## Background
A university laboratory studies thin films on water, glass and wafers. It needs a scanning-angle reflectometer: an upright instrument that lights a sample with a laser at a chosen angle and views the reflection at the same angle on the other side. Its own workshop, with plain saws, mills and lathes, will build and maintain it, two a year at most.

The optics are chosen already:
- laser head: 44.2 ± 0.5 mm tube, 414 mm long, 0.68 kg
- zoom lens: 46 mm barrel, 0.4 kg
- C-mount camera: 50.6 mm square, 0.27 kg
- mounted wave plate: 25.4 mm

## Goals
- Scan from 50 to 70° off the vertical under motor power, in steps of 0.01° or finer, within 10 s.
- Keep the lighting and viewing angles equal within 0.05°.
- Take samples and open dishes up to 80 mm across, 25 mm high and 0.5 kg. Liquids must lie still and level during a scan.
- Set the height of the measuring point by hand to 0.05 mm.
- Shift the sample by hand by 12 mm in both horizontal directions.
- Show whether a solid sample lies level, and correct 1.5° about both horizontal axes.
- Turn the polarisation through a full circle on both sides, by hand before the sample and by motor after it.

## Constraints
- It works inside a cabinet 1,200 mm wide, 500 mm deep and 800 mm high, through its whole range.
- Mass: 25 kg at most.
- The set angle must hold when the power fails.
- It must not tip under a 30 N push at its top.
- An existing controller supplies 24 V and 5 V; its stop button and door switch cut the motion.
- Dry indoor laboratory, with an occasional spill.
- A mid-priced instrument: accuracy comes first, but special parts need a reason.

**Design reasoning**

### What liquids and long optics demand
A dish of water can't tilt, so the sample stays put and both optical paths swing about a line in its surface. The laser is long: with polariser and wave plate in front, its tail lies 597 mm from the sample. Its 0.68 kg, centred 390 mm out, gives 0.68 × 9.81 × 0.39 = 2.6 N m near horizontal. With bars, plate and mounts I estimate 5 N m for the laser arm and 4.5 N m for the camera arm.

### One screw for two equal angles
The obvious layout is a geared motor for each arm. A 0.01° step from a 200-step motor needs 180:1, and a tooth error of 0.02 mm on a wheel of 30 mm radius is 0.04°. Two wheels err separately, so they can differ by 0.08°, over the 0.05° allowed.

Instead, one carriage runs up and down above the pivot and swings both arms through two equal links. A screw error then moves both arms alike. The links are 168 mm between eyes, hang from pins 112 mm apart and hold the arms 155 mm from the pivot. The carriage travels 104 mm, which swings the arms from 45.1 to 79.9°.

At the coarsest point, near 45°, one degree takes 2.56 mm. A 4 mm lead and 200 steps give 0.02 mm, or 0.008°. The same linkage scaled to a 100 mm crank would give 0.012° and fail.

A link 0.05 mm too long turns its arm by 0.02°. Both eyes are therefore bored in one set-up, and each holds two flanged bearings on a clamped pin.

### Arms held in front and behind
The beams lie 100 mm in front of the uprights. An arm hung from two bearings 25 mm apart in a front bar would lean by 0.023° for 0.01 mm of play. So each arm is a U: a front bar, a cross beam and a rear bar, with bearings at least 136 mm apart. The same play is then 0.004°.

The roots are halved into each other, so both arms share one plane and one fixed steel shaft. Bars are 20 mm wide, which leaves 2 mm beside the 16 mm bearings. Each root is slit and pinched by an M3 screw at only 0.1 N m, about 170 N (0.1 / (0.2 × 0.003)), because the rings are thin.

The laser and lens lie in 90° vees, which keep their axes in line with the pivot whatever the tube's diameter. Clamps close solidly on the saddles, and only a rubber pad presses on the barrel.

### Turning the screw, and holding it without current
At 80° the carriage moves 172 mm per radian, so the arms load it with 9.5 / 0.172 = 55 N. Carriage and links add 17 N; with 5 to 9 N of seal drag I count on 80 N.

A trapezoidal screw might hold itself, but its sliding friction invites sticking between single steps. I choose a 12 × 4 ball screw and accept that it runs back, with about 0.043 N m. A phenolic pad on an 18 mm drum at its tail stops this. The spring, compressed by 3 mm at 28.4 N/mm, presses with 85 N; at a friction of 0.105, when oily, that holds 85 × 0.105 × 0.009 = 0.08 N m.

Driving needs 80 × 0.004 / (2π × 0.9) = 0.06 N m, plus up to 0.19 N m of dry pad drag. The 24 V NEMA 23 stepper gives about 0.85 N m at 150 turns a minute, which is 10 mm/s. Two angular-contact bearings under the motor locate the screw; the lower bearing floats.

### Moving the instrument, not the dish
A lift under the sample would have guides perhaps 40 mm apart. The whole goniometer can instead slide on blocks 370 mm apart, with about a ninth of the tilt for the same play, and the liquid stays still. The carriage and the height slide share the same two size 15 rails.

The slide and everything on it weigh 124 N and stand on a micrometer head with 0.5 mm pitch, rated for 39 N. Two balance springs lift 48 N each at the top and 53 N at the bottom. That leaves 28 and 18 N on the anvil, enough to overcome 5 to 9 N of seal drag. The springs' hangers are 58 mm high for this. Hangers 25 mm lower would leave 2 × 25 × 0.152 = 7.6 N more, and raising the slide against the drag would then load the micrometer with up to 45 N. Eye bolts trim the springs by 25 mm each way. The travel takes surfaces from 3 mm under the table's face, as levelling can lower a thin wafer, to 28 mm above it.

### Showing and correcting level
A small diode laser shines straight down through a splitter cube, 491 mm above the measuring point. A sample 0.1° out moves the returned spot by 2 × 0.00175 × 491 = 1.7 mm on the screen. Beyond about 0.2° it misses the 8 mm hole under the cube and shows on the shelf's underside.

The stage stands loose on the bench. Its tilt plate hinges 86 mm from a thumb screw and moves 3 mm each way. That levels it from front to back. From side to side, tilting the frame to suit the sample would give only about 0.7° with full thread in the rear feet and their lock nuts. The stage's right cheek, 116 mm from the left one, therefore stands on two M3 thumb screws. They need 116 × tan 1.5° = 3.0 mm and have 3.5 mm each way. Two slides on 6 mm rods carry the 108 mm square table. In depth the table moves only forward from its rear position, where it clears the pivot cap by 3 mm.

### A frame that can be bolted and levelled
Slotted aluminium profile needs little more than sawing, drilling and tapping, and its slots take the brackets; a welded frame would need machining after welding. The base is 45 mm profile and the uprights 40 mm. Outriggers put the rear feet 130 mm behind the uprights' front faces, because a hand at the micrometer pushes backwards.

### What two a year ask of the shapes
No tooling pays. Plates, bars and blocks are milled from 6061-T6 and black or clear anodised, with corner radii for ordinary cutters. Dowels locate what must return to its place. The slide plate's rail bed, shoulder and locating holes are cut in one set-up. Pins and caps are turned from 303 stainless steel, the pivot shaft from C45. The connector bracket is laser-cut and bent from 5052, and left bare to earth the frame. Rails, screw, bearings, micrometer, rotation mounts and coil springs are bought.

### Leads, assembly and service
Motor, switch and levelling-laser leads meet on a board behind the slide. One 7 mm trailing cable runs from there to the base, clipped at both ends. The arms' cables hang free.

The frame is built first, with the lower guide blocks. The slide is built on the bench, brought in high and lowered into those blocks until the micrometer meets its anvil. The upper blocks are then screwed on and the springs hooked. Arms go on from the front, their rear bars from behind. The drag pad comes out from the back through a two-screw cover.

### Check against the brief
- **Range:** met, 45.1 to 79.9°.
- **Step:** met, 0.008° at worst. Steps are counted from a home switch; there is no encoder, so lost steps go unseen until the next homing.
- **Scan time:** met, 60 mm in 6 s.
- **Equal angles:** to be tested; the errors of links, cranks, pins and carriage have first to be summed against 0.05°.
- **Samples:** met for size (100 mm of table before the stop), height (28 mm) and weight (0.5 kg bends a pair of rods by 4.9 × 96³ / (48 × 210,000 × 127) = 0.003 mm). A dish against the stop meets the beam at most 24 mm from its back edge, so the middle of a large one is out of reach. The laboratory has still to say whether that will do; if not, the optics must stand 16 mm further forward. A scan doesn't move the dish, but whether the stepper ripples a liquid through the bench is to be tested.
- **Height setting:** to be tested; one thimble mark is 0.02 mm. With seal drag the micrometer carries 28 + 9 = 37 N at most while the slide is raised, and 18 − 9 = 9 N at least while it is lowered. The slide's 124 N are not yet weighed, so the load on the anvil must be measured at assembly and trimmed with the eye bolts.
- **Shift:** met, 20 mm across and 16 mm in depth.
- **Level:** met, 2.0° about the stage's hinge and 1.7° about the other axis, as 3.5 / 116 = tan 1.7°. The height has to be set again after levelling.
- **Polarisation:** met by the rotation mounts: by hand without a stop, by motor through ±180°. A linearly polarised laser would go dark with the polariser crossed, so its type must be asked; if it is linear, a second quarter-wave plate must make its light circular before the polariser.
- **Cabinet:** met, about 1,070 mm wide at 80° with the camera's plug, 442 mm deep, 697 mm high. Behind the base's socket only about 70 mm are left, so its cable needs a short or angled plug.
- **Mass:** met on an estimate of 20 kg; to be weighed.
- **Holding without power:** to be tested; 0.08 against 0.043 N m.
- **Stop and door:** met. Both cut the stepper's 24 V. The analyser's small motor has its own 12 V driver, which the door alone would leave on. A relay in the controller's cabinet, with its coil on the switched 24 V, therefore breaks that 12 V as well. The analyser may need homing after the door was open.
- **Tipping:** to be tested; without the loose stage's 12 N about 184 × 0.14 / 0.69 = 37 N, with an estimated centre of gravity.
- **Cost:** not costed.

The ball screw is open, so spills and dust must be wiped off. The arms' plugs lie on the bench, where a spill reaches even the laser's 2,500 V one; a holder that keeps it dry is needed before release and isn't in the model yet.

design.py (build123d, millimetres) builds the pieces and their assembly, and ends with product, the parts list, where each made piece names the folder of its shop programs. Its other words: bodies: what moves as one, the first standing still; joins: how the copies of a body hold; joints: a tree, each at 0 in the pose drawn; stops: copies that meet at the end of a range; loops: pins that close a linkage; couples: gears, screws, belts and cables; followers: pushed along until they touch; springs: their two ends; cables: drawn only; order: each copy with the way it comes from, and how far; show: about six seconds of the product at work; yearly: how many are made in a year; spec: the ratings, loads, sizes and flows of such a product; drives: what moves each axis; tools: tool points with their payload; unit: two parts of one bought reducer or screw. Part 1 of 4:

FILE: design.py
"""Scanning-angle reflectometer: one carriage and two links swing a laser arm and a camera arm about the sample."""
import functools
import math

from build123d import *


# ---------------------------------------------------------------- sizes
# Metric screws
PITCH = {3: 0.5, 4: 0.7, 5: 0.8, 8: 1.25}
CLEARANCE = {3: 3.4, 4: 4.5, 5: 5.5, 8: 9}
COUNTERBORE = {3: 6.5, 4: 8, 5: 9.5}
CAP_HEAD = {3: 5.5, 4: 7, 5: 8.5, 8: 13}
KEY = {3: 2.5, 4: 3, 5: 4, 8: 6}
BUTTON_HEAD, SMALL_KEY = {3: 5.7, 4: 7.6, 5: 9.5, 8: 14}, {3: 2, 4: 2.5, 5: 3, 8: 5}
SINK = 2.24  # ISO 10642 head, in diameters
POINT = 0.3  # a 118 degree drill's point, in diameters
DOWEL, DOWEL_L, PRESS, SLIP = 4, 12, -0.02, 0.02  # ISO 2338 pins in holes reamed under or over size

# Base and column, of slotted profile
BASE_Z, PROFILE, POST = 15, 45, 40
SLOT_MOUTH, SLOT_LIP, SLOT_W, CORE, CORE_HOLE, SKIN = 8.5, 4.5, 15, 15, 6.8, 1.7
RAY_L, RAY_W = 12, 2  # two slits across the side rails' core
SLOT_TAPER = 2.5  # the chambers narrow toward their floors, and leave diagonal webs 3.5 thick
BOLT_PLATE_W, BOLT_PLATE_T, POST_PLATE_L, RAIL_PLATE_L, TAB_W, TAB_IN = 14.5, 2.5, 37, 71, 8, 3  # steel plates under the frame bolts
MEMBER_L, SIDE_L, POST_L, POST_X = 530, 340, 480, 95
BASE_MID, BASE_TOP, BASE_REAR = BASE_Z + PROFILE / 2, BASE_Z + PROFILE, (POST + PROFILE) / 2
FOOT_L, FOOT_H, FOOT_T, FOOT_SINK = 40, 36, 18, 6
FOOT_SCREWS = [(-12, 0), (12, 0)]
OUTRIGGER_X, OUTRIGGER_W, OUTRIGGER_T, OUTRIGGER_END, REAR_FOOT_Y, REAR_FOOT_L = 240, 40, 10, 14, 130, 20
PLATE_W, PLATE_H, PLATE_T, PLATE_X, PLATE_Z = 80, 62, 8, 75, (139, 509)
PLATE_SCREWS = [(POST_X - PLATE_X, -20), (POST_X - PLATE_X, 20)]
CROSS_H, CROSS_T, CROSS_Z, CROSS_SINK, CROSS_RELIEF = 30, 24, 492, 12, (72, 5)
CROSS_SCREWS = [(x, y) for x in (-POST_X, POST_X) for y in (-8, 8)]
ANVIL_D, ANVIL_L = 12, 50
BRACKET_W, BRACKET_L, BRACKET_H, BRACKET_T, BRACKET_R, BRACKET_NOSE = 80, 100, 42, 2.66, 3, 12
BRACKET_SCREWS, SOCKET_D, SOCKET_HOLE, SOCKET_DROP = [(-22, 0), (22, 0)], 18, 18.3, 24
BRACKET_CLIP, EARTH_X, LUG_T = (-26, 56), 26, 0.8
BRACKET_WINDOW, BRACKET_WINDOW_Y, BRACKET_WINDOW_R = (32, 26), 75, 3  # the rear bars' roots dip into it
CLIP_W, CLIP_T, CLIP_REACH, TRUNK_D, LEADS_D = 9, 0.8, 10, 7, 6  # P-clips, and what they grip

# Linkage; heights on the slide count from the pivot
PIVOT_Z, ANGLE, CRANK, LINK_L, PIN_X = 110, 46, 155, 168, 56
CRANK_X, CRANK_Z = CRANK * math.sin(math.radians(ANGLE)), CRANK * math.cos(math.radians(ANGLE))
LINK_LEAN = math.degrees(math.asin((CRANK_X - PIN_X) / LINK_L))
PIN_Z = CRANK_Z + LINK_L * math.cos(math.radians(LINK_LEAN))
RISE, DROP = 1, 30  # the height slide's travel from where it stands; at its lowest the pivot lies 3 under the table's face, which levelling can lower

# Size 15 guides: rail 15 x 15, block 34 x 61.4, 28 high, M4 on a 26 square
RAIL_X, RAIL_W, RAIL_L, RAIL_LOW, RAIL_STEP, RAIL_SINK = 53, 15, 480, -15, 60, 5.3
RAIL_HOLES = [RAIL_STEP * (k + 0.5) for k in range(RAIL_L // RAIL_STEP)]
GUIDE_H, BLOCK_W, BLOCK_L, BLOCK_STEEL, BLOCK_SINK = 28, 34, 61.4, 39.4, 4.4
BLOCK_HOLES = [(x, y) for x in (-13, 13) for y in (-13, 13)]

# Slide plate and top bar
SLIDE_W, SLIDE_T, SLIDE_LOW, SLIDE_TOP, RIB = 140, 10, -10, 465, 1.5
SLIDE_BACK = GUIDE_H + SLIDE_T
MOTOR_NOTCH, PIVOT_NOTCH, NOTCH_R = (57.5, 363), (66, 55), 5  # width, and where each ends
WIRE_HOLES, WIRE_HOLE = [(-42.5, 356), (42.5, 356), (39, 96)], 4.5
SLIDE_CLIPS = [(-50, 95), (4, 300)]
TOP_T, TOP_D, TOP_LOBE, MIKE_Y, MIKE_STEM = 10, 12, 14, 54, 12
TOP_SCREWS = [(-RAIL_X, SLIDE_T / 2), (RAIL_X, SLIDE_T / 2)]
STEM_OUT = 8  # the micrometer's stem under the top bar
ANVIL_TOP = PIVOT_Z + SLIDE_TOP - STEM_OUT - DROP
# The slide and all on it weigh 124 N. Two springs lift 48 to 53 N each, 8 N of initial tension included. That leaves 28 N at the top and 18 N at the
# bottom on the micrometer, rated for 39 N, against 5 to 9 N of seal drag. Each hangs on an eye bolt, whose 25 of travel each way trims it by 3.8 N
BALANCE_X, BALANCE_Y, BALANCE_LOW, BALANCE_D, BALANCE_WIRE, BALANCE_COILS = 57, 74, 0, 16, 1.4, 83
BALANCE_EYE, HOOK_GAP = BALANCE_D - 2 * BALANCE_WIRE, 5
BALANCE_FREE = (BALANCE_COILS + 1) * BALANCE_WIRE + 2 * BALANCE_EYE
ANCHOR_D, ANCHOR_NECK, ANCHOR_GROOVE, ANCHOR_THREAD = 8, 5, 2, 8
HANGER_W, HANGER_H, HANGER_LEG, HANGER_T, HANGER_R, HANGER_REACH, HANGER_NOSE = 24, 58, 16, 8, 5, 24, 8
HANGER_SCREWS, HANGER_SINK, HANGER_Z = [(-6, 0), (6, 0)], 36, CROSS_Z + CROSS_H / 2
EYE_BOLT_M, EYE_BOLT_L, EYE_BOLT_HEAD, EYE_BOLT_T, EYE_BOLT_PLAIN = 5, 80, 12, 6, 10  # DIN 444
EYE_DROP, HOOK_SEAT = 40, 1.7  # the eye's centre under the hanger's arm, and the hook's inside under that centre
EYE_BOLT_Z = HANGER_Z + HANGER_H - HANGER_T - EYE_DROP
BALANCE_L = EYE_BOLT_Z - HOOK_SEAT - PIVOT_Z - BALANCE_LOW + ANCHOR_NECK / 2  # inside the eyes

# Drive: NEMA 23 stepper (47.14 hole square, 38.1 pilot, 6.35 x 20.6 shaft) and 12 x 4 ball screw
SCREW_Y, SCREW_D, LEAD, JOURNAL, DRIVE_END, SHAFT_FLAT = 14, 12, 4, 8, 6, 0.5
MOTOR_W, MOTOR_L, MOTOR_CAP, MOTOR_PILOT, MOTOR_SHAFT, MOTOR_SHAFT_L, MOTOR_EAR = 56.4, 62, 11, 38.1, 6.35, 20.6, 5
MOTOR_HOLES = [(x * 47.14 / 2, y * 47.14 / 2) for x in (-1, 1) for y in (-1, 1)]
TOP_STOP, LOW_STOP = 331, 102  # the switch plates' edges, which the carriage meets
HOUSING_W, HOUSING_D, HOUSING_STEP, HOUSING_H, HOUSING_HEAD = 80, 29, 36, 54, 57
HOUSING_SCREWS = [(x, z) for x in (-30, 30) for z in (8, 26)]
HOUSING_DOWELS = [(-20, 17), (20, 17)]
THRUST_D, THRUST_W, THRUST_LIP, COUPLING_Z, COUPLING_L, KEY_HOLE = 22, 7, 19, 24, 24, 5  # 708 and 608 bearings
# The 708 pair stands back to back. A shim over it is picked so that the cover, screwed down solid, nips the outer rings
THRUST_SHIM, THRUST_SHIM_BORE = 0.2, 16  # DIN 988
THRUST_SEAT = 2 * THRUST_W + THRUST_SHIM
COVER_W, COVER_D, COVER_T, COVER_BORE = 40, 26, 4, 18
COVER_SCREWS = [(x, y) for x in (-15, 15) for y in (-8, 8)]
TAIL_W, TAIL_H, TAIL_TOP, TAIL_SINK = 68, 34, 98, 11
TAIL_SCREWS = [(-21, -20), (21, -20)]
TAIL_FLOAT = 1  # room under the 608, so that only the 708 pair locates the screw
TAIL_SEAT = THRUST_W + TAIL_FLOAT
# The arms turn the ball screw back with 0.043 N m. A pad, sprung with 85 N on a drum at its tail, holds 0.08 N m oily and 0.19 N m dry
TAIL_END, DRAG_Z, DRAG_D, DRAG_HOLE, PAD_D, PAD_L, SPRING_HOLE = 28, -14.5, 18, 8.1, 8, 6, 8.5
DRAG_SEAT, DRAG_SET_Z, DRAG_SET_L, DRAG_FLAT_L = JOURNAL - SLIP, -23, 5, 6  # the drum's seat on the screw, its set screw under the pad's track, and that screw's flat
DRAG_COVER_W, DRAG_COVER_H, DRAG_SCREWS = 28, 12, [(-9, 0), (9, 0)]
DRAG_SPRING_L = SLIDE_BACK - SCREW_Y - DRAG_D / 2 - PAD_L

# V3 microswitches: holes 22.2 x 10.3
SWITCH_T, SWITCH_PLATE_T, SWITCH_BACK, PLUNGER = 10.3, 6, 4, 2.8
SWITCH_HOLES = [(-2, -13), (20.2, -2.7)]
UPPER_PLATE_W, UPPER_SWITCH_X, LOWER_SWITCH_X = 100, 6.5, -20
UPPER_PLATE_SCREWS, LOWER_PLATE_SCREWS = [(-36, 5.5), (36, 5.5)], [(18, -9), (-28, -32)]
LOWER_EDGE_SCREW = [(-30, -20)]
DOG_W, DOG_L, DOG_T, DOG_LIP, DOG_OUT, DOG_X, DOG_SCREWS = 10, 32, 3, 7, 3.2, 5.5, (-6, -18)
DOG_LAG = 0.4  # the upper limit trips so much later than the home switch

# Carriage
CARRIAGE_W, CARRIAGE_H, CARRIAGE_T, BLOCK_Z = 142, 125, 8, 31
CARRIAGE_BLOCKS = [(x, z) for x in (-RAIL_X, RAIL_X) for z in (-BLOCK_Z, BLOCK_Z)]
NUT_SCREWS, NUT_DOWELS = [(x, z) for x in (-15, 15) for z in (-18, 10)], [(-15, -4), (28.5, -4)]
NUT_BLOCK_W, NUT_BLOCK_D, NUT_BLOCK_LOW, NUT_BLOCK_TOP = 66, 27.5, -36, 18
NUT_D, NUT_L, NUT_FLANGE = 24, 28, 6  # compact 1204 ball nut, holes on a 32 circle
NUT_HOLES = [(16 * math.cos(math.radians(a)), 16 * math.sin(math.radians(a))) for a in (30, 150, 210, 330)]
UP_TRAVEL, DOWN_TRAVEL = TOP_STOP - PIN_Z - CARRIAGE_H / 2, PIN_Z - CARRIAGE_H / 2 - LOW_STOP

# Links and pivot: 688 and F688 bearings, 8 x 16 x 5
BEARING_D, BEARING_W, RING_D, RING_GAP = 16, 5, 10.5, 13.5
PIN_D = JOURNAL - 0.01  # g5: the inner rings slide on, and a cap clamps them
FLANGE_T = 1.1  # F688ZZ
LINK_W, LINK_T, LINK_Y, CAP_D, CAP_T, PIN_SPIGOT = 25, 8, -17, 21, 3, 2
EYE_HALF = LINK_T / 2 + FLANGE_T
LINK_SHIM = 2 * (EYE_HALF - BEARING_W)  # picked to the gap between the inner rings, so that the cap's screw doesn't load the balls
UPPER_PIN_D, LOWER_PIN_D = 28, 18
BAR_W, FRONT_T, REAR_T, FRONT_Y, REAR_Y = 20, 30, 20, -32, 85
BAR_TAIL, BAR_L, BAR_CORNER, LAP_L, LAP_GAP, SLIT, PINCH_AT = 17, 225, 4, 28, 1, 1, -12.5
# The slits stay open, so each pinch screw bears on its bearing alone. It is set to 0.1 N m with thread locker: 170 N, of which the loosest seat
# takes 90 N to close. The slit narrows by 0.13 at most, and the ring's race by 0.003 on average
PINCH_UP = 3.5
BEAM_W, BEAM_AT, BEAM_SINK = 30, 210, 10
BEAM_SCREWS = [(BEAM_AT - 8.5, 0), (BEAM_AT + 8.5, 0)]
PIVOT_W, PIVOT_LOW, PIVOT_TOP, PIVOT_T, PIVOT_WEB, BOSS_D, PIVOT_SINK = 100, -15, 73, 30, 12, 30, 9
PIVOT_SCREWS, PIVOT_DOWELS = [(x, z) for x in (-41, 41) for z in (0, 65)], [(-41, 32), (41, 32)]
SHAFT_D, SHAFT_SEAT, CAP_SLEEVE = 24, 20, 10

# Arms and optics; lengths count from the pivot along the beam
ARM_W, ARM_NOSE, ARM_TAPER, ARM_T, BEAM_HEIGHT = 64, 42, 183, 8, 30
ARM_SCREWS, ARM_DOWELS, ARM_SINK = [(133, 0), (183, 0)], [(143, 0), (171, 0)], 7
LASER_PLATE, CAMERA_PLATE, SPARE_HOLE = (118, 330), (112, 315), (289, -21)
LASER_D, LASER_AT, LASER_L, LASER_CLAMPS, LASER_CLAMP_T = 44.2, 183, 414, (207, 325), 10
LENS_D, LENS_AT, LENS_CLAMPS, LENS_CLAMP_T, LENS_EAR = 46, 164, (270, 311.5), 7, 26
CLAMP_SCREW, SADDLE_SCREW, MOUNT_SCREW = 27, 20, 16
SADDLE_DOWEL, SADDLE_DOWEL_L = 3, 10  # under the clamp screws
# A barrel lies in its saddle's vee. The clamp is screwed down solid on the saddle, and only its rubber pad presses on the barrel, with 80 N
CRADLE_PLAY, VEE_R, CUSHION, SQUEEZE, CUSHION_ROOM, CUSHION_ROOM_R = 0.5, 7, (12, 6, 5), 1.1, 20, 3.5
LASER_PLAY = 0.8  # the laser's clamps take a tube 0.5 over or under size
HOLDER_AT, HOLDER_T, HOLDER_H, HOLDER_BORE, HOLDER_PINCH = 123, 10, 52, 25.4, -16
POLARISER_AT, POLARISER_T, ANALYSER_AT, ANALYSER_T, DIAL_T = 149, 9, 119, 15, 5
PRISM_D, PRISM_L, CELL_D, CELL_L, CELL_SPIGOT = 12.7, 12, 26, 13, (16, 6)
TUBE_AT, TUBE_D, TUBE_BORE, TUBE_L, TUBE_SEAM, TUBE_SCREWS = 325, 40, 30, 60, 50, (6, 54)
SPANNER_HOLE, SPANNER_AT = 5, 18
NECK_HOLE, NECK_HOLE_AT, NECK_HOLE_DEEP, NECK_TURN = 3, 6, 2, 45  # four, for the pin spanner that tightens the adapter in the camera
NECK_D, NECK_L, C_MOUNT, C_PITCH, C_LENGTH = 32, 11, 25.4, 25.4 / 32, 4  # C-mount, 1 inch x 32
CAMERA_AT, CAMERA_W, CAMERA_FRONT, CAMERA_CASE, CAMERA_REAR = TUBE_AT + TUBE_L + NECK_L, 50.6, 5, 47, 4
OPTICS_Y = FRONT_Y - FRONT_T - ARM_T - BEAM_HEIGHT

# Levelling laser, straight over the sample
GUSSET_T, GUSSET_FRONT, GUSSET_TOP, GUSSET_NOSE, GUSSET_LOW, GUSSET_FOOT = 6, -130, 471, 20, 368, -13
GUSSET_X, GUSSET_SCREWS, GUSSET_WINDOW = (HOUSING_HEAD + GUSSET_T) / 2, (380, 418, 456), (-20, 430, 44)
SHELF_L, SHELF_T, SHELF_SCREWS, BEAM_HOLE = 80, 10, (-10, 30), 8
LEVEL_W, LEVEL_L, LEVEL_T, LEVEL_GAP = 62, 60, 10, 10
LEVEL_SCREWS = [(-22, -22), (22, -22), (0, 24)]
LEAF_W, LEAF_T, LEAF_R, LEAF_FOOT, LEAF_RUN, LEAF_TIP, LEAF_SCREW = 8, 0.46, 2, 4, 22, 6, [(-14, -22)]
DRUM_D, DRUM_H, COLLAR_D, COLLAR_H, WINDOW, DRUM_SINK = 40, 26, 18, 10, 15, 2
DRUM_SCREWS, DIODE_D, DIODE_L, DIODE_IN, CUBE = [(-14, 0), (14, 0)], 14, 40, 19, 12.7
DIODE_SCREW = [(0, DRUM_H - 5)]

# Junction board behind the slide
BOARD_W, BOARD_H, BOARD_T, BOARD_CORNER, BOARD_Z, BOARD_SPACER, BOARD_SINK = 68, 54, 1.6, 2, 200, 6, 3.4
BOARD_HOLES = [(x, y) for x in (-29, 29) for y in (-22, 22)]
POLE, HEADER_H, PLUG_H = 2.5, 7, 2.8  # JST XH
HEADERS = {"motor": (0, 21), "home": (-27, 8), "upper": (27, 8), "lower": (-27, -6), "diode": (27, -6), "trunk": (0, -21)}

# Sample stage
STAGE_X, STAGE_Y, STAGE_W, SHIFT_X = 6, -122, 108, -6
CHEEK_T, CHEEK_H, FLOOR_Z, FLOOR_T, FLOOR_SCREWS = 6, 51, 23, 10, (-40, 40)
CHEEK_LOW, STAGE_SCREW_L, STAGE_SCREW_LIFT, STAGE_SCREWS = 6, 12, 3.5, (-45, 45)  # the right cheek stands on two thumb screws, which move it so far each way
# A coil spring round the right hinge pin presses the tilt plate with 15 N on a nylon washer at the left.
# The hinge drags with 0.03 N m, and the table's weight brings it down on its screw with 0.37 N m
CHEEK_GAP, HINGE_PIN_L, HINGE_POCKET, HINGE_POCKET_L = 0.8, 20, 7.7, 6.5
TILT_Z, TILT_T, TILT_HINGE, TILT_SCREW, TILT_SCREW_L, STAGE_WINDOW = 42, 10, 46, -40, 22, 64
TILT_LIFT = FLOOR_Z - (TILT_Z - TILT_SCREW_L)  # each way, until the screw's head or its stop nut meets the floor plate
END_T, X_END_H, X_END_SCREWS, X_RODS, X_AXIS = 6, 18, (-18, 18), (-32, 32), 60
CROSS_SLIDE_W, SIDE_BAR_T, SIDE_BAR_Z, SIDE_BAR_H, SIDE_BAR_SCREWS = 76, 7, 52.5, 22.5, (56.5, 70.5)
ROD_D, Y_RODS, Y_AXIS, Y_BLOCK_W, Y_BLOCK_T, Y_BLOCK_Z, Y_BLOCKS = 6, (-25, 25), 69, 61, 12, 64, (-26, 42)
ROD_SEAT, ROD_SLIDE = ROD_D - 0.03, ROD_D + 0.03
TABLE_Z, TABLE_T, TABLE_SCREWS = 77, 6, (-17, 17)
STOP_L, STOP_W, STOP_H, STOP_RIDGE, STOP_SCREWS = 100, 8, 5, (48, 8), (-41, 41)
FEED_D, FEED_PITCH, FEED_L, FEED_COLLAR, FEED_NECK, KNOB_D, KNOB_L = 5, 0.5, 30, (8, 2), 4, 13, 15
SAMPLE_W, SAMPLE_T = 50, 6
X_TRAVEL, Y_TRAVEL = (STAGE_W - CROSS_SLIDE_W) / 2 - END_T, STAGE_W / 2 - END_T + Y_BLOCKS[0] - Y_BLOCK_T / 2  # Y: forward only, to clear the pivot cap

# ---------------------------------------------------------------- features
BASE = (Align.CENTER, Align.CENTER, Align.MIN)
WAYS = {"+X": (1, 0, 0), "-X": (-1, 0, 0), "+Y": (0, 1, 0), "-Y": (0, -1, 0), "+Z": (0, 0, 1), "-Z": (0, 0, -1)}
HOLE_TABLE = []  # every hole that a piece's function has drilled: mouth, way out, kind and sizes


def spots(way, level, points=((0, 0),)):
    """Places on the face that looks toward way, at level along that axis; points are the two other coordinates."""
    k = "XYZ".index(way[1])
    return [Plane(origin=(*p[:k], level, *p[k:]), z_dir=WAYS[way]).location for p in points]


def spun(outline):
    """A solid of revolution about Z from (radius, z) corners."""
    return Solid.revolve(Face(Wire.make_polygon([(r, 0, z) for r, z in outline])), 360, Axis.Z)


def hole(places, outline, **row):
    """Cuts the (radius, depth) outline at each place."""
    with Locations(*places):
        add(spun([(0, 0), *((r, -z) for r, z in outline)]), mode=Mode.SUBTRACT)
    HOLE_TABLE.extend(dict(row, at=tuple(p.position), out=tuple(Plane(p).z_dir)) for p in places)


def drilled(places, d, depth, blind=False):
    hole(places, [(d / 2, 0), (d / 2, depth), (0, depth + POINT * d * blind)], kind="drill", d=d, depth=depth, blind=blind)


def cleared(places, m, depth, sunk=0):
    """A screw's clearance hole, counterbored by sunk."""
    d, head = CLEARANCE[m], COUNTERBORE.get(m, 0) * bool(sunk)
    bore = [(head / 2, 0), (head / 2, sunk), (d / 2, sunk)] if sunk else [(d / 2, 0)]
    hole(places, [*bore, (d / 2, depth), (0, depth)], kind="drill", d=d, depth=depth, blind=False, head=head, sunk=sunk)


def countersunk(places, m, depth):
    d, head = CLEARANCE[m], SINK * m
    hole(places, [(head / 2, 0), (d / 2, (head - d) / 2), (d / 2, depth), (0, depth)], kind="drill", d=d, depth=depth, blind=False, cone=head)


def tapped(places, m, depth, blind=True, pitch=None):
    """A thread at its major diameter; under a blind one the tap drill runs on for two pitches."""
    pitch = pitch or PITCH[m]
    core, deep = round(m - pitch + 0.001, 1), depth + 2 * pitch * blind
    floor = [(core / 2, depth), (core / 2, deep), (0, deep + POINT * core)] if blind else [(0, depth)]
    hole(places, [(m / 2, 0), (m / 2, depth), *floor], kind="tap", d=m, core=core, pitch=pitch, depth=depth, deep=deep, blind=blind)


def reamed(places, d, depth, blind=True):
    """An H7 hole with a 0.3 lead-in; under a blind one the pilot drill runs on for 1."""
    core, deep = round(d - 0.2, 1), depth + blind
    floor = [(core / 2, depth), (core / 2, deep), (0, deep + POINT * core)] if blind else [(0, depth)]
    hole(places, [(d / 2 + 0.3, 0), (d / 2, 0.3), (d / 2, depth), *floor], kind="ream", d=d, core=core, depth=depth, deep=deep, blind=blind, lead=0.3)


def bored(places, d, depth, blind=True, lead=0.4):
    """An H7 seat with a lead-in and a flat shoulder."""
    mouth = [(d / 2 + lead, 0), (d / 2, lead)] if lead else [(d / 2, 0)]
    hole(places, [*mouth, (d / 2, depth), (0, depth)], kind="bore", d=d, depth=depth, blind=blind, lead=lead)


def recessed(places, d, depth):
    """A flat-bottomed clearance."""
    hole(places, [(d / 2, 0), (d / 2, depth), (0, depth)], kind="flat", d=d, depth=depth, blind=True)


def block(x0, x1, y0, y1, z0, z1, mode=Mode.ADD):
    with Locations((min(x0, x1), min(y0, y1), min(z0, z1))):
        Box(abs(x1 - x0), abs(y1 - y0), abs(z1 - z0), align=Align.MIN, mode=mode)


def turned(outline):
    """A piece revolved from its (radius, z) outline."""
    with BuildPart() as piece:
        with BuildSketch(Plane.XZ):
            Polygon(*outline, align=None)
        revolve(axis=Axis.Z)
    return piece.part


def sleeve(bore, d, length, z=0):
    return turned([(bore / 2, z), (d / 2, z), (d / 2, z + length), (bore / 2, z + length)])


def shifted(points, dx=0, dy=0):
    return [(x + dx, y + dy) for x, y in points]


def both(x, y=0):
    return [(-x, y), (x, y)]


# ---------------------------------------------------------------- base and column
def profile_section(size, cells=1, rays=False):
    """Slotted profile of one or two square cells side by side along X."""
    half, web = size / 2, SLOT_W / 2 + SKIN
    cell_x = [size * (k - (cells - 1) / 2) for k in range(cells)]
    with BuildSketch() as slot:
        with Locations((CORE / 2, 0)):
            Rectangle(half - SLOT_LIP - CORE / 2, SLOT_W, align=(Align.MIN, Align.CENTER))
        chamfer(slot.vertices().group_by(Axis.X)[0], SLOT_TAPER)
        with Locations((CORE / 2, 0)):
            Rectangle(half, SLOT_MOUTH, align=(Align.MIN, Align.CENTER))
    with BuildSketch() as corner:
        with Locations((web, web)):
            Rectangle(half - SKIN - web, half - SKIN - web, align=Align.MIN)
        fillet(corner.vertices().sort_by(Axis((0, 0, 0), (1, 1, 0)))[-1], 5)
        fillet(corner.vertices().sort_by(Axis((0, 0, 0), (1, 1, 0)))[0], 3)
    with BuildSketch() as section:
        RectangleRounded(size * cells, size, 2)
        for x in cell_x:
            with Locations((x, 0)):
                Circle(CORE_HOLE / 2, mode=Mode.SUBTRACT)
                for turn in (0, 90, 180, 270):
                    if x * round(math.cos(math.radians(turn))) >= 0:
                        add(slot.sketch, rotation=turn, mode=Mode.SUBTRACT)
                    if x * math.cos(math.radians(turn + 45)) >= 0:
                        add(corner.sketch, rotation=turn, mode=Mode.SUBTRACT)
                for turn in (45, -45) * rays:
                    Rectangle(RAY_L, RAY_W, rotation=turn, mode=Mode.SUBTRACT)
        if cells > 1:
            RectangleRounded(size - 2 * web, size - 2 * SKIN, 2, mode=Mode.SUBTRACT)
    return section.sketch


JOINT_ACCESS, JOINT_THREAD = 7.5, 24  # the M8 head and its plate lie behind the slot's lips, and the key reaches it through the core
LIP_BACK = PROFILE / 2 - SLOT_LIP
SIDE_JOINTS = [(0, PROFILE / 2), (0, 1.5 * PROFILE)]
POST_JOINTS = [(PROFILE / 2, MEMBER_L / 2 + x) for x in (-POST_X, POST_X)]


def make_side_rail():
    with BuildPart() as rail:
        extrude(profile_section(PROFILE, rays=True), SIDE_L)
        drilled(spots("+X", CORE / 2, SIDE_JOINTS), JOINT_ACCESS, CORE)
    return rail.part


def make_rear_member():
    with BuildPart() as member:
        extrude(profile_section(PROFILE, cells=2), MEMBER_L)
        drilled(spots("-Y", -CORE / 2, POST_JOINTS), JOINT_ACCESS, CORE)
        tapped(spots("-Z", 0, both(PROFILE / 2)) + spots("+Z", MEMBER_L, both(PROFILE / 2)), 8, JOINT_THREAD)
    return member.part


def make_upright():
    with BuildPart() as upright:
        extrude(profile_section(POST), POST_L)
        tapped(spots("-Z", 0), 8, JOINT_THREAD)
    return upright.part


def make_foot_block():
    with BuildPart() as foot:
        Box(FOOT_L, FOOT_H, FOOT_T, align=BASE)
        cleared(spots("+Z", FOOT_T, FOOT_SCREWS), 5, FOOT_T, FOOT_SINK)
        tapped(spots("-Y", -FOOT_H / 2, [(0, FOOT_T / 2)]), 8, FOOT_H / 2, blind=False)
        cleared(spots("+Y", FOOT_H / 2, [(0, FOOT_T / 2)]), 8, FOOT_H / 2)
    return foot.part


OUTRIGGER_FOOT = [(0, POST / 2 - REAR_FOOT_Y)]


def make_outrigger():
    """Lies under the rear member, with its origin on the rear slot, and carries a rear foot."""
    with BuildPart() as bar:
        block(-OUTRIGGER_W / 2, OUTRIGGER_W / 2, OUTRIGGER_FOOT[0][1] - OUTRIGGER_END, OUTRIGGER_END, 0, OUTRIGGER_T)
        countersunk(spots("+Z", OUTRIGGER_T, FOOT_SCREWS), 5, OUTRIGGER_T)
        tapped(spots("+Z", OUTRIGGER_T, OUTRIGGER_FOOT), 8, OUTRIGGER_T, blind=False)
    return bar.part


PLATE_BLOCK = shifted(BLOCK_HOLES, RAIL_X - PLATE_X)


def make_block_plate():
    with BuildPart() as plate:
        Box(PLATE_W, PLATE_H, PLATE_T, align=BASE)
        countersunk(spots("+Z", PLATE_T, PLATE_SCREWS), 5, PLATE_T)
        cleared(spots("+Z", PLATE_T, PLATE_BLOCK), 4, PLATE_T, BLOCK_SINK)
    return plate.part


def make_cross_bar():
    """Ties the uprights and carries the anvil and the spring hangers; the relief lets the motor pass."""
    with BuildPart() as bar:
        Box(2 * POST_X + POST, CROSS_H, CROSS_T, align=BASE)
        Box(CROSS_RELIEF[0], CROSS_H, CROSS_RELIEF[1], align=BASE, mode=Mode.SUBTRACT)
        cleared(spots("+Z", CROSS_T, CROSS_SCREWS), 5, CROSS_T, CROSS_SINK)
        for x, z in both(BALANCE_X, BALANCE_Y - HANGER_REACH - POST):
            tapped(spots("+Y", CROSS_H / 2, shifted(HANGER_SCREWS, x, z)), 4, 9.5)
        bored(spots("+Y", CROSS_H / 2, [(0, MIKE_Y - POST)]), ANVIL_D + PRESS, CROSS_Z + CROSS_H / 2 - ANVIL_TOP + ANVIL_L)
    return bar.part


def make_spring_hanger():
    """Origin under its leg, on the cross bar; its arm reaches back and carries a balance spring's eye bolt."""
    half, end, under = HANGER_LEG / 2, HANGER_REACH + HANGER_NOSE, HANGER_H - HANGER_T
    with BuildPart() as hanger:
        with BuildSketch(Plane.YZ) as side:
            Polygon((-half, 0), (half, 0), (half, under), (end, under), (end, HANGER_H), (-half, HANGER_H), align=None)
            fillet(side.vertices().sort_by_distance((half, under, 0))[0], HANGER_R)
        extrude(amount=HANGER_W / 2, both=True)
        cleared(spots("+Z", HANGER_H, HANGER_SCREWS), 4, HANGER_H, HANGER_SINK)
        cleared(spots("+Z", HANGER_H, [(0, HANGER_REACH)]), EYE_BOLT_M, HANGER_T)
    return hanger.part


def make_socket_bracket():
    """Left bare, so that it earths the frame through its screws and their toothed slot nuts."""
    with BuildPart() as bracket:
        with BuildSketch(Plane.YZ) as side:
            with BuildLine():
                FilletPolyline((-BRACKET_NOSE, 0), (BRACKET_L, 0), (BRACKET_L, -BRACKET_H), radius=BRACKET_R)
                FilletPolyline((-BRACKET_NOSE, BRACKET_T), (BRACKET_L + BRACKET_T, BRACKET_T), (BRACKET_L + BRACKET_T, -BRACKET_H), radius=BRACKET_R + BRACKET_T)
                Line((-BRACKET_NOSE, 0), (-BRACKET_NOSE, BRACKET_T))
                Line((BRACKET_L, -BRACKET_H), (BRACKET_L + BRACKET_T, -BRACKET_H))
            make_face()
        extrude(amount=BRACKET_W / 2, both=True)
        with BuildSketch():
            with Locations((0, BRACKET_WINDOW_Y)):
                RectangleRounded(*BRACKET_WINDOW, BRACKET_WINDOW_R)
        extrude(amount=BRACKET_T, mode=Mode.SUBTRACT)
        cleared(spots("+Z", BRACKET_T, BRACKET_SCREWS), 5, BRACKET_T)
        cleared(spots("+Z", BRACKET_T, [BRACKET_CLIP]) + spots("+Y", BRACKET_L + BRACKET_T, [(EARTH_X, -SOCKET_DROP)]), 4, BRACKET_T)
        drilled(spots("+Y", BRACKET_L + BRACKET_T, [(0, -SOCKET_DROP)]), SOCKET_HOLE, BRACKET_T)
    return bracket.part


# ---------------------------------------------------------------- slide
RAIL_SCREWS = [(x, RAIL_LOW + z) for x in (-RAIL_X, RAIL_X) for z in RAIL_HOLES]
GUSSET_HOLES = [(x, z) for x in (-GUSSET_X, GUSSET_X) for z in GUSSET_SCREWS]
COUPLING_KEYS = [(0, COUPLING_Z + 4), (0, COUPLING_Z + COUPLING_L - 4)]


def make_slide_plate():
    """Origin on the pivot, at the back face. The left rib is the rails' reference shoulder."""
    with BuildPart() as plate:
        with BuildSketch():
            with Locations((0, SLIDE_LOW)):
                Rectangle(SLIDE_W, SLIDE_TOP - SLIDE_LOW, align=(Align.CENTER, Align.MIN))
            with Locations((0, MOTOR_NOTCH[1])):
                RectangleRounded(MOTOR_NOTCH[0], SLIDE_TOP, NOTCH_R, align=(Align.CENTER, Align.MIN), mode=Mode.SUBTRACT)
            with Locations((0, PIVOT_NOTCH[1])):
                RectangleRounded(PIVOT_NOTCH[0], SLIDE_TOP, NOTCH_R, align=(Align.CENTER, Align.MAX), mode=Mode.SUBTRACT)
        extrude(amount=SLIDE_T + RIB)
        block(-RAIL_X - RAIL_W / 2, RAIL_X + RAIL_W / 2 + 0.5, SLIDE_LOW, SLIDE_TOP, SLIDE_T, SLIDE_T + RIB, Mode.SUBTRACT)
        tapped(spots("+Z", SLIDE_T, RAIL_SCREWS), 4, SLIDE_T, blind=False)
        tapped(spots("+Z", SLIDE_T, PIVOT_SCREWS + shifted(TAIL_SCREWS, 0, TAIL_TOP) + both(BALANCE_X, BALANCE_LOW)), 5, SLIDE_T, blind=False)
        reamed(spots("+Z", SLIDE_T, PIVOT_DOWELS + shifted(HOUSING_DOWELS, 0, TOP_STOP)), DOWEL + PRESS, SLIDE_T, blind=False)
        cleared(spots("+Z", SLIDE_T, shifted(HOUSING_SCREWS, 0, TOP_STOP)), 5, SLIDE_T)
        cleared(spots("+Z", SLIDE_T, GUSSET_HOLES), 3, SLIDE_T)
        drilled(spots("+Z", SLIDE_T, WIRE_HOLES + shifted(COUPLING_KEYS[:1], 0, TOP_STOP)), WIRE_HOLE, SLIDE_T)
        drilled(spots("+Z", SLIDE_T, [(0, TAIL_TOP + DRAG_Z)]), SPRING_HOLE, SLIDE_T)
        cleared(spots("+Z", SLIDE_T, shifted(BOARD_HOLES, 0, BOARD_Z)), 3, SLIDE_T, BOARD_SINK)
        tapped(spots("-Z", 0, shifted(DRAG_SCREWS, 0, TAIL_TOP + DRAG_Z)), 3, 7)
        tapped(spots("-Z", 0, SLIDE_CLIPS), 4, 6)
        tapped(spots("+Y", SLIDE_TOP, TOP_SCREWS), 5, 12)
    return plate.part


def make_top_bar():
    """Closes the motor notch and holds the micrometer's 12 stem."""
    with BuildPart() as bar:
        with BuildSketch() as plan:
            Rectangle(SLIDE_W, TOP_D, align=(Align.CENTER, Align.MIN))
            Rectangle(2 * TOP_LOBE, MIKE_Y - GUIDE_H, align=(Align.CENTER, Align.MIN))
            with Locations((0, MIKE_Y - GUIDE_H)):
                Circle(TOP_LOBE)
            fillet(plan.vertices().filter_by(lambda v: abs(v.Y - TOP_D) < 0.01 and abs(v.X) < SLIDE_W / 4), 8)
        extrude(amount=TOP_T)
        cleared(spots("+Z", TOP_T, TOP_SCREWS), 5, TOP_T)
        reamed(spots("+Z", TOP_T, [(0, MIKE_Y - GUIDE_H)]), MIKE_STEM + SLIP, TOP_T, blind=False)
    return bar.part


HOUSING_BACK = GUIDE_H - SCREW_Y
HOUSING_FRONT = HOUSING_BACK - HOUSING_D


def make_motor_block():
    """Origin on the screw's axis, underneath: thrust bearings below, coupling and motor pilot above."""
    with BuildPart() as housing:
        block(-HOUSING_W / 2, HOUSING_W / 2, HOUSING_FRONT, HOUSING_BACK, 0, HOUSING_STEP)
        with Locations((0, 0, HOUSING_STEP)):
            Box(HOUSING_HEAD, HOUSING_HEAD, HOUSING_H - HOUSING_STEP, align=BASE)
        bored(spots("+Z", HOUSING_H), MOTOR_PILOT + 0.1, 2)
        recessed(spots("+Z", HOUSING_H - 2), THRUST_D, HOUSING_H - THRUST_SEAT - 4)
        bored(spots("-Z", 0), THRUST_D, THRUST_SEAT)
        drilled(spots("-Z", THRUST_SEAT), THRUST_LIP, 2)
        tapped(spots("+Z", HOUSING_H, MOTOR_HOLES), 5, 13)
        tapped(spots("-Z", 0, COVER_SCREWS), 3, 7)
        tapped(spots("+Y", HOUSING_BACK, HOUSING_SCREWS), 5, 11.5)
        reamed(spots("+Y", HOUSING_BACK, HOUSING_DOWELS), DOWEL + SLIP, 6)
        tapped(spots("-Y", HOUSING_FRONT, UPPER_PLATE_SCREWS), 4, 7.5)
        drilled(spots("+Y", HOUSING_BACK, COUPLING_KEYS[:1]), KEY_HOLE, HOUSING_BACK - 8)
        drilled(spots("+Y", HOUSING_HEAD / 2, COUPLING_KEYS[1:]), KEY_HOLE, HOUSING_HEAD / 2 - 8)
    return housing.part


def make_bearing_cover():
    with BuildPart() as cover:
        with BuildSketch():
            RectangleRounded(COVER_W, COVER_D, 2)
        extrude(amount=COVER_T)
        drilled(spots("+Z", COVER_T), COVER_BORE, COVER_T)
        cleared(spots("+Z", COVER_T, COVER_SCREWS), 3, COVER_T)
    return cover.part


def make_tail_block():
    """Origin on the screw's axis, on top; the 608 is a sliding fit, and floats clear of its seat's floor. The drum's bore is open below, so that oil drains."""
    with BuildPart() as tail:
        block(-TAIL_W / 2, TAIL_W / 2, HOUSING_FRONT, HOUSING_BACK, -TAIL_H, 0)
        bored(spots("+Z", 0), THRUST_D, TAIL_SEAT)
        drilled(spots("+Z", -TAIL_SEAT), THRUST_LIP, TAIL_H - TAIL_SEAT)
        drilled(spots("+Y", HOUSING_BACK, [(0, DRAG_Z)]), DRAG_HOLE, HOUSING_BACK - DRAG_D / 2 + 1)
        cleared(spots("-Y", HOUSING_FRONT, TAIL_SCREWS), 5, HOUSING_D, TAIL_SINK + 2)
        tapped(spots("-Y", HOUSING_FRONT, shifted(LOWER_PLATE_SCREWS, 0, LOW_STOP - TAIL_TOP)), 5, 11.5)
        tapped(spots("-Y", HOUSING_FRONT, shifted(LOWER_EDGE_SCREW, 0, LOW_STOP - TAIL_TOP)), 3, 7)
    return tail.part


PAD = [(PAD_D / 2 - 0.3, 0), (PAD_D / 2, 0.3), (PAD_D / 2, PAD_L - 0.3), (PAD_D / 2 - 0.3, PAD_L)]


def make_drag_pad():
    return turned([(0, 0), *PAD, (0, PAD_L)])


DRAG_L = TAIL_END - THRUST_W
DRAG_DRUM = [(RING_D / 2 + 0.5, 0), (RING_D / 2 + 0.5, 1), (DRAG_D / 2 - 0.3, 1), (DRAG_D / 2, 1.3), (DRAG_D / 2, DRAG_L - 0.3), (DRAG_D / 2 - 0.3, DRAG_L)]


def make_drag_drum():
    """Slides on the ball screw's tail until its nose meets the inner ring. A set screw on a flat carries the torque, and the flat's lower end keeps the drum on."""
    with BuildPart() as drum:
        add(turned([(0, 0), *DRAG_DRUM, (0, DRAG_L)]))
        reamed(spots("-Z", 0), JOURNAL, DRAG_L, blind=False)
        tapped(spots("-Y", -DRAG_D / 2, [(0, -DRAG_SET_Z - THRUST_W)]), 4, (DRAG_D - JOURNAL) / 2 + 1, blind=False)
    return drum.part


def make_drag_cover():
    """Screwed down solid, it gives the pad's spring its length."""
    with BuildPart() as cover:
        with BuildSketch():
            RectangleRounded(DRAG_COVER_W, DRAG_COVER_H, 2)
        extrude(amount=COVER_T)
        cleared(spots("+Z", COVER_T, DRAG_SCREWS), 3, COVER_T)
    return cover.part


UPPER_SWITCH_HOLES = [(side * (UPPER_SWITCH_X + x), SWITCH_BACK - z) for side in (-1, 1) for x, z in SWITCH_HOLES]
LOWER_SWITCH_HOLES = shifted(SWITCH_HOLES, LOWER_SWITCH_X, -SWITCH_BACK)


def make_upper_switch_plate():
    with BuildPart() as plate:
        block(-UPPER_PLATE_W / 2, UPPER_PLATE_W / 2, 0, HOUSING_STEP, 0, SWITCH_PLATE_T)
        tapped(spots("+Z", SWITCH_PLATE_T, UPPER_SWITCH_HOLES), 3, SWITCH_PLATE_T, blind=False)
        countersunk(spots("+Z", SWITCH_PLATE_T, UPPER_PLATE_SCREWS), 4, SWITCH_PLATE_T)
        drilled(spots("+Z", SWITCH_PLATE_T, shifted(WIRE_HOLES[:2], 0, -TOP_STOP)), WIRE_HOLE, SWITCH_PLATE_T)
    return plate.part


def make_lower_switch_plate():
    with BuildPart() as plate:
        block(-TAIL_W / 2, TAIL_W / 2 - 8, TAIL_TOP - TAIL_H - LOW_STOP, 0, 0, SWITCH_PLATE_T)
        tapped(spots("+Z", SWITCH_PLATE_T, LOWER_SWITCH_HOLES), 3, SWITCH_PLATE_T, blind=False)
        cleared(spots("+Z", SWITCH_PLATE_T, LOWER_PLATE_SCREWS), 5, SWITCH_PLATE_T)
        cleared(spots("+Z", SWITCH_PLATE_T, LOWER_EDGE_SCREW), 3, SWITCH_PLATE_T)
    return plate.part


def make_pivot_block():
    """Origin on the pivot, at the face that lies on the slide plate."""
    with BuildPart() as pivot:
        block(-PIVOT_W / 2, PIVOT_W / 2, PIVOT_LOW, PIVOT_TOP, -PIVOT_T, 0)
        with BuildSketch():
            with Locations((0, PIVOT_NOTCH[1])):
                RectangleRounded(PIVOT_NOTCH[0], 2 * PIVOT_TOP, 7, align=(Align.CENTER, Align.MAX))
            Circle(BOSS_D / 2, mode=Mode.SUBTRACT)
            Rectangle(BOSS_D, -PIVOT_LOW, align=(Align.CENTER, Align.MAX), mode=Mode.SUBTRACT)
        extrude(amount=PIVOT_WEB - PIVOT_T, mode=Mode.SUBTRACT)
        bored(spots("+Z", 0), SHAFT_SEAT, PIVOT_T, blind=False)
        reamed(spots("+Z", 0, PIVOT_DOWELS), DOWEL + SLIP, 6)
        cleared(spots("-Z", -PIVOT_T, PIVOT_SCREWS), 5, PIVOT_T, PIVOT_SINK)
        tapped(spots("-Y", PIVOT_LOW, [(0, -PIVOT_T / 2)]), 5, -PIVOT_LOW - SHAFT_SEAT / 2 + 1, blind=False)
    return pivot.part


FRONT_LAP, REAR_LAP = FRONT_Y - FRONT_T / 2, REAR_Y + REAR_T / 2  # where the roots are halved
SHAFT_FRONT, SHAFT_REAR = FRONT_LAP - LAP_GAP / 2 - BEARING_W + 0.2, REAR_LAP + LAP_GAP / 2 + BEARING_W - 0.2


def stub(end, face, way):
    """From the shaft's end: journal for two bearings, then the neck that stops the inner ring."""
    shoulder = end + way * (2 * BEARING_W + LAP_GAP - 0.2)
    return [(PIN_D / 2 - 0.4, end), (PIN_D / 2, end + way * 0.4), (PIN_D / 2, shoulder), (RING_D / 2, shoulder), (RING_D / 2, face)]


SHAFT_FRONT_HALF = [*stub(SHAFT_FRONT, FRONT_Y + 1, 1), (SHAFT_D / 2 - 0.5, FRONT_Y + 1), (SHAFT_D / 2, FRONT_Y + 1.5), (SHAFT_D / 2, SLIDE_BACK)]
SHAFT_REAR_HALF = [*stub(SHAFT_REAR, REAR_Y - 1, -1), (SHAFT_SEAT / 2 - 0.8, REAR_Y - 1), (SHAFT_SEAT / 2 - 0.01, REAR_Y - 1.8), (SHAFT_SEAT / 2 - 0.01, SLIDE_BACK)]
SHAFT_THREAD = 13.5


def make_pivot_shaft():
    with BuildPart() as shaft:
        add(turned([(0, SHAFT_FRONT), *SHAFT_FRONT_HALF, *SHAFT_REAR_HALF[::-1], (0, SHAFT_REAR)]))
        tapped(spots("-Z", SHAFT_FRONT) + spots("+Z", SHAFT_REAR), 4, SHAFT_THREAD)
    return shaft.part


def cap_outline(nose):
    """A bright cap whose nose presses on an inner ring only."""
    top = nose + CAP_T - 0.5
    return [(RING_D / 2 - 0.3, 0), (RING_D / 2, 0.3), (RING_D / 2, nose), (CAP_D / 2, nose), (CAP_D / 2, top - 0.5), (CAP_D / 2 - 0.5, top)]


PIVOT_CAP, LINK_CAP = cap_outline(CAP_SLEEVE), cap_outline(0.5)


def make_pivot_cap():
    with BuildPart() as cap:
        add(turned([(0, 0), *PIVOT_CAP, (0, PIVOT_CAP[-1][1])]))
        countersunk(spots("+Z", PIVOT_CAP[-1][1]), 4, PIVOT_CAP[-1][1])
    return cap.part


# ---------------------------------------------------------------- levelling head
SHELF_AT = GUSSET_FRONT - OPTICS_Y


def make_gusset():
    """X runs back from the optics' plane, Y up from the pivot."""
    back, nose, foot = GUIDE_H - OPTICS_Y, SHELF_AT, GUSSET_FOOT - OPTICS_Y
    with BuildPart() as gusset:
        with BuildSketch():
            Polygon((back, GUSSET_LOW), (back, GUSSET_TOP), (nose, GUSSET_TOP), (nose, GUSSET_TOP - GUSSET_NOSE), (foot, GUSSET_LOW), align=None)
            with Locations((GUSSET_WINDOW[0] - OPTICS_Y, GUSSET_WINDOW[1])):
                Circle(GUSSET_WINDOW[2] / 2, mode=Mode.SUBTRACT)
        extrude(amount=GUSSET_T / 2, both=True)
        cleared(spots("+Z", GUSSET_T / 2, [(x, GUSSET_TOP - SHELF_T / 2) for x in SHELF_SCREWS]), 4, GUSSET_T)
        tapped(spots("+X", back, [(z, 0) for z in GUSSET_SCREWS]), 3, 7)
    return gusset.part


def make_shelf():
    with BuildPart() as shelf:
        block(-HOUSING_HEAD / 2, HOUSING_HEAD / 2, SHELF_AT, SHELF_AT + SHELF_L, 0, SHELF_T)
        drilled(spots("+Z", SHELF_T), BEAM_HOLE, SHELF_T)
        cleared(spots("+Z", SHELF_T, LEVEL_SCREWS), 4, SHELF_T)
        tapped(spots("+Z", SHELF_T, LEAF_SCREW), 3, SHELF_T, blind=False)
        for way, x in (("-X", -HOUSING_HEAD / 2), ("+X", HOUSING_HEAD / 2)):
            tapped(spots(way, x, [(y, SHELF_T / 2) for y in SHELF_SCREWS]), 4, 7.5)
    return shelf.part


def make_levelling_plate():
    with BuildPart() as plate:
        Box(LEVEL_W, LEVEL_L, LEVEL_T, align=BASE)
        drilled(spots("+Z", LEVEL_T), BEAM_HOLE, LEVEL_T)
        tapped(spots("+Z", LEVEL_T, LEVEL_SCREWS), 4, LEVEL_T, blind=False)
        tapped(spots("+Z", LEVEL_T, DRUM_SCREWS), 3, LEVEL_T, blind=False)
    return plate.part


LEAF_LINE = [(-LEAF_FOOT, LEAF_T / 2), (LEAF_FOOT, LEAF_T / 2), (LEAF_FOOT + LEAF_RUN, LEVEL_GAP - LEAF_T / 2), (LEAF_FOOT + LEAF_RUN + LEAF_TIP, LEVEL_GAP - LEAF_T / 2)]


def make_levelling_leaf():
    """Origin under its screw; it bears up the front edge of the levelling plate."""
    with BuildPart() as leaf:
        with BuildSketch(Plane.XZ):
            with BuildLine():
                FilletPolyline(*LEAF_LINE, radius=LEAF_R + LEAF_T / 2)
            trace(line_width=LEAF_T)
        extrude(amount=LEAF_W / 2, both=True)
        cleared(spots("+Z", LEAF_T), 3, LEAF_T)
    return leaf.part


DRUM_TOP = DRUM_H + COLLAR_H

DRUM = [(DRUM_D / 2, 0), (DRUM_D / 2, DRUM_H - 1), (DRUM_D / 2 - 1, DRUM_H), (COLLAR_D / 2, DRUM_H), (COLLAR_D / 2, DRUM_TOP - 0.3), (COLLAR_D / 2 - 0.3, DRUM_TOP)]


def make_splitter_housing():
    """The diode shines down through the cube; the sample's reflection falls on the screen in the window."""
    with BuildPart() as drum:
        add(turned([(0, 0), *DRUM, (0, DRUM_TOP)]))
        with BuildSketch():
            with Locations((0, WINDOW / 2 + 1)):
                RectangleRounded(WINDOW, DRUM_D, 3.5, align=(Align.CENTER, Align.MAX))
        extrude(amount=WINDOW, mode=Mode.SUBTRACT)
        bored(spots("+Z", DRUM_TOP), DIODE_D, DIODE_IN, lead=0.3)
        drilled(spots("+Z", DRUM_TOP - DIODE_IN), BEAM_HOLE, DRUM_TOP - DIODE_IN - WINDOW)
        cleared(spots("+Z", DRUM_H, DRUM_SCREWS), 3, DRUM_H, DRUM_SINK)
        tapped(spots("+Y", DRUM_D / 2, DIODE_SCREW), 3, (DRUM_D - DIODE_D) / 2 + 1, blind=False)
    return drum.part


def make_junction_board():
    with BuildPart() as board:
        with BuildSketch():
            RectangleRounded(BOARD_W, BOARD_H, BOARD_CORNER)
            with Locations(*BOARD_HOLES):
                Circle(1.6, mode=Mode.SUBTRACT)
        extrude(amount=BOARD_T)
    return board.part


# ---------------------------------------------------------------- carriage and links
CARRIAGE_SCREWS = [p for x, z in CARRIAGE_BLOCKS for p in shifted(BLOCK_HOLES, x, z)]
DOG_HOLES = [(x, way * (CARRIAGE_H / 2 + z)) for x, way in ((-DOG_X, 1), (DOG_X, 1), (LOWER_SWITCH_X, -1)) for z in DOG_SCREWS]


def make_carriage_plate():
    with BuildPart() as plate:
        Box(CARRIAGE_W, CARRIAGE_H, CARRIAGE_T, align=BASE)
        cleared(spots("+Z", CARRIAGE_T, CARRIAGE_SCREWS), 4, CARRIAGE_T, BLOCK_SINK)
        countersunk(spots("+Z", CARRIAGE_T, NUT_SCREWS), 5, CARRIAGE_T)
        recessed(spots("+Z", CARRIAGE_T, NUT_DOWELS[1:]), COUNTERBORE[5], 3)
        reamed(spots("+Z", CARRIAGE_T, NUT_DOWELS[:1]), DOWEL + PRESS, CARRIAGE_T, blind=False)
        reamed(spots("+Z", CARRIAGE_T - 3, NUT_DOWELS[1:]), DOWEL + PRESS, CARRIAGE_T - 3, blind=False)
        bored(spots("+Z", CARRIAGE_T, both(PIN_X)), JOURNAL + SLIP, PIN_SPIGOT + 0.5, lead=0.3)
        tapped(spots("+Z", CARRIAGE_T - PIN_SPIGOT - 0.5, both(PIN_X)), 4, CARRIAGE_T - PIN_SPIGOT - 0.5, blind=False)
        tapped(spots("+Z", CARRIAGE_T, DOG_HOLES), 4, CARRIAGE_T, blind=False)
    return plate.part


def make_nut_block():
    """Origin on the screw's axis, level with the link pins; it rests on the nut's flange, which finds its place before it is screwed tight."""
    with BuildPart() as nut:
        block(-NUT_BLOCK_W / 2, NUT_BLOCK_W / 2, -SCREW_Y, NUT_BLOCK_D - SCREW_Y, NUT_BLOCK_LOW, NUT_BLOCK_TOP)
        bored(spots("-Z", NUT_BLOCK_LOW), NUT_D + 0.5, NUT_L - NUT_FLANGE + 1)
        drilled(spots("-Z", NUT_BLOCK_LOW + NUT_L - NUT_FLANGE + 1), SCREW_D + 3, NUT_BLOCK_TOP - NUT_BLOCK_LOW - NUT_L + NUT_FLANGE - 1)
        tapped(spots("-Z", NUT_BLOCK_LOW, NUT_HOLES), 3, 7)
        tapped(spots("-Y", -SCREW_Y, NUT_SCREWS), 5, 9.5)
        reamed(spots("-Y", -SCREW_Y, NUT_DOWELS), DOWEL + SLIP, 8)
    return nut.part


def make_dog():
    """Origin on the carriage's edge; the slot sets the trip point."""
    with BuildPart() as dog:
        block(-DOG_W / 2, DOG_W / 2, DOG_OUT - DOG_L, DOG_OUT, 0, DOG_T)
        block(-DOG_W / 2, DOG_W / 2, DOG_OUT - DOG_T, DOG_OUT, 0, DOG_LIP)
        with BuildSketch():
            with Locations((0, sum(DOG_SCREWS) / 2)):
                SlotCenterToCenter(DOG_SCREWS[0] - DOG_SCREWS[1] + 5, CLEARANCE[4], rotation=90)
        extrude(amount=DOG_T, mode=Mode.SUBTRACT)
    return dog.part


def make_link():
    with BuildPart() as link:
        with BuildSketch():
            SlotCenterToCenter(LINK_L, LINK_W)
        extrude(amount=LINK_T / 2, both=True)
        bored(spots("+Z", LINK_T / 2, both(LINK_L / 2)), BEARING_D + PRESS / 2, LINK_T, blind=False, lead=0.3)
    return link.part


def pin_outline(d, stand):
    """Spigot, base, the step for the inner ring, and a journal 0.2 shorter than its two bearings and their shim."""
    r, end = PIN_D / 2, stand + 2 * EYE_HALF - 0.2
    return [(r - 0.3, -PIN_SPIGOT), (r, 0.3 - PIN_SPIGOT), (r, 0), (d / 2, 0), (d / 2, stand - 0.8), (d / 2 - 0.3, stand - 0.5), (RING_D / 2, stand - 0.5),
            (RING_D / 2, stand), (r, stand), (r, end - 0.4), (r - 0.4, end)]


UPPER_PIN = pin_outline(UPPER_PIN_D, -LINK_Y - EYE_HALF - CARRIAGE_T)
LOWER_PIN = pin_outline(LOWER_PIN_D, LINK_Y - EYE_HALF - FRONT_Y)


def hollow(outline):
    """A turned piece with an M4 clearance hole."""
    bore = CLEARANCE[4] / 2
    return turned([(bore, outline[0][1]), *outline, (bore, outline[-1][1])])


def make_upper_pin():
    return hollow(UPPER_PIN)


def make_lower_pin():
    return hollow(LOWER_PIN)


def make_link_cap():
    return hollow(LINK_CAP)


# ---------------------------------------------------------------- arms: X along the beam, Z toward the viewer
def pinch_height(thick, outer):
    """Height of a root's pinch screw, beside the bearing."""
    return thick / 2 + outer * (LAP_GAP / 2 + PINCH_UP)


def rooted_bar(thick, outer):
    """A bar with its halved, slit root; outer is 1 if the root keeps the front half, -1 for the back half."""
    lap, keep = thick / 2 + outer * LAP_GAP / 2, (thick - LAP_GAP) / 2
    into = "-Z" if outer > 0 else "+Z"
    with BuildPart() as bar:
        with BuildSketch() as plan:
            with Locations((-BAR_TAIL, 0)):
                Rectangle(BAR_TAIL + BAR_L, BAR_W, align=(Align.MIN, Align.CENTER))
            chamfer(plan.vertices().group_by(Axis.X)[0], BAR_CORNER / 4)
        extrude(amount=thick)
        block(-BAR_TAIL, LAP_L, -BAR_W / 2, BAR_W / 2, lap, lap - outer * thick, Mode.SUBTRACT)
        bored(spots(into, lap), BEARING_D, BEARING_W, lead=0.3)
        drilled(spots(into, lap + outer * BEARING_W), RING_GAP, keep - BEARING_W)
        block(-BAR_TAIL, 0, -SLIT / 2, SLIT / 2, 0, thick, Mode.SUBTRACT)
        cleared(spots("-Y", -BAR_W / 2, [(PINCH_AT, pinch_height(thick, outer))]), 3, (BAR_W - SLIT) / 2)
        tapped(spots("-Y", SLIT / 2, [(PINCH_AT, pinch_height(thick, outer))]), 3, (BAR_W - SLIT) / 2, blind=False)
    return bar.part


def front_bar(outer):
    with BuildPart() as bar:
        add(rooted_bar(FRONT_T, outer))
        bored(spots("-Z", 0, [(CRANK, 0)]), JOURNAL + SLIP, PIN_SPIGOT + 0.5, lead=0.3)
        tapped(spots("-Z", PIN_SPIGOT + 0.5, [(CRANK, 0)]), 4, 11)
        cleared(spots("-Z", 0, ARM_SCREWS), 5, FRONT_T, ARM_SINK)
        reamed(spots("+Z", FRONT_T, ARM_DOWELS), DOWEL + PRESS, DOWEL_L / 2)
        cleared(spots("+Z", FRONT_T, BEAM_SCREWS), 5, FRONT_T, BEAM_SINK)
        reamed(spots("-Z", 0, [(BEAM_AT, 0)]), DOWEL + SLIP, 7)
    return bar.part


def make_laser_bar():
    return front_bar(1)


def make_camera_bar():
    return front_bar(-1)


def make_rear_bar():
    """The same for both arms; the camera's is turned over."""
    with BuildPart() as bar:
        add(rooted_bar(REAR_T, -1))
        cleared(spots("+Z", REAR_T, BEAM_SCREWS), 5, REAR_T)
        reamed(spots("+Z", REAR_T, [(BEAM_AT, 0)]), DOWEL + SLIP, REAR_T, blind=False)
    return bar.part


BEAM_L = REAR_Y - FRONT_Y


def make_beam():
    with BuildPart() as beam:
        Box(BEAM_W, BAR_W, BEAM_L, align=BASE)
        for way, z in (("-Z", 0), ("+Z", BEAM_L)):
            tapped(spots(way, z, shifted(BEAM_SCREWS, -BEAM_AT)), 5, 11.5)
            reamed(spots(way, z), DOWEL + PRESS, DOWEL_L / 2)
    return beam.part


def across(places, v):
    return [(u, side * v) for u in places for side in (-1, 1)]


LASER_FIXINGS = across(LASER_CLAMPS, SADDLE_SCREW) + across((HOLDER_AT, POLARISER_AT + POLARISER_T / 2), MOUNT_SCREW)
CAMERA_FIXINGS = across(LENS_CLAMPS, SADDLE_SCREW) + across((ANALYSER_AT + ANALYSER_T / 2,), MOUNT_SCREW)
LASER_DOWELS, LENS_DOWELS = across(LASER_CLAMPS, CLAMP_SCREW), across(LENS_CLAMPS, CLAMP_SCREW)


def arm_plate(start, end, fixings, dowels):
    with BuildPart() as plate:
        with BuildSketch():
            edge = [(start, ARM_NOSE / 2), (ARM_TAPER, ARM_W / 2), (end, ARM_W / 2)]
            Polygon(*[(u, -v) for u, v in edge], *edge[::-1], align=None)
        extrude(amount=ARM_T)
        cleared(spots("+Z", ARM_T, fixings), 4, ARM_T)
        tapped(spots("+Z", ARM_T, ARM_SCREWS), 5, ARM_T, blind=False)
        reamed(spots("+Z", ARM_T, ARM_DOWELS), DOWEL + SLIP, ARM_T, blind=False)
        reamed(spots("+Z", ARM_T, dowels), SADDLE_DOWEL + PRESS, ARM_T, blind=False)
    return plate.part
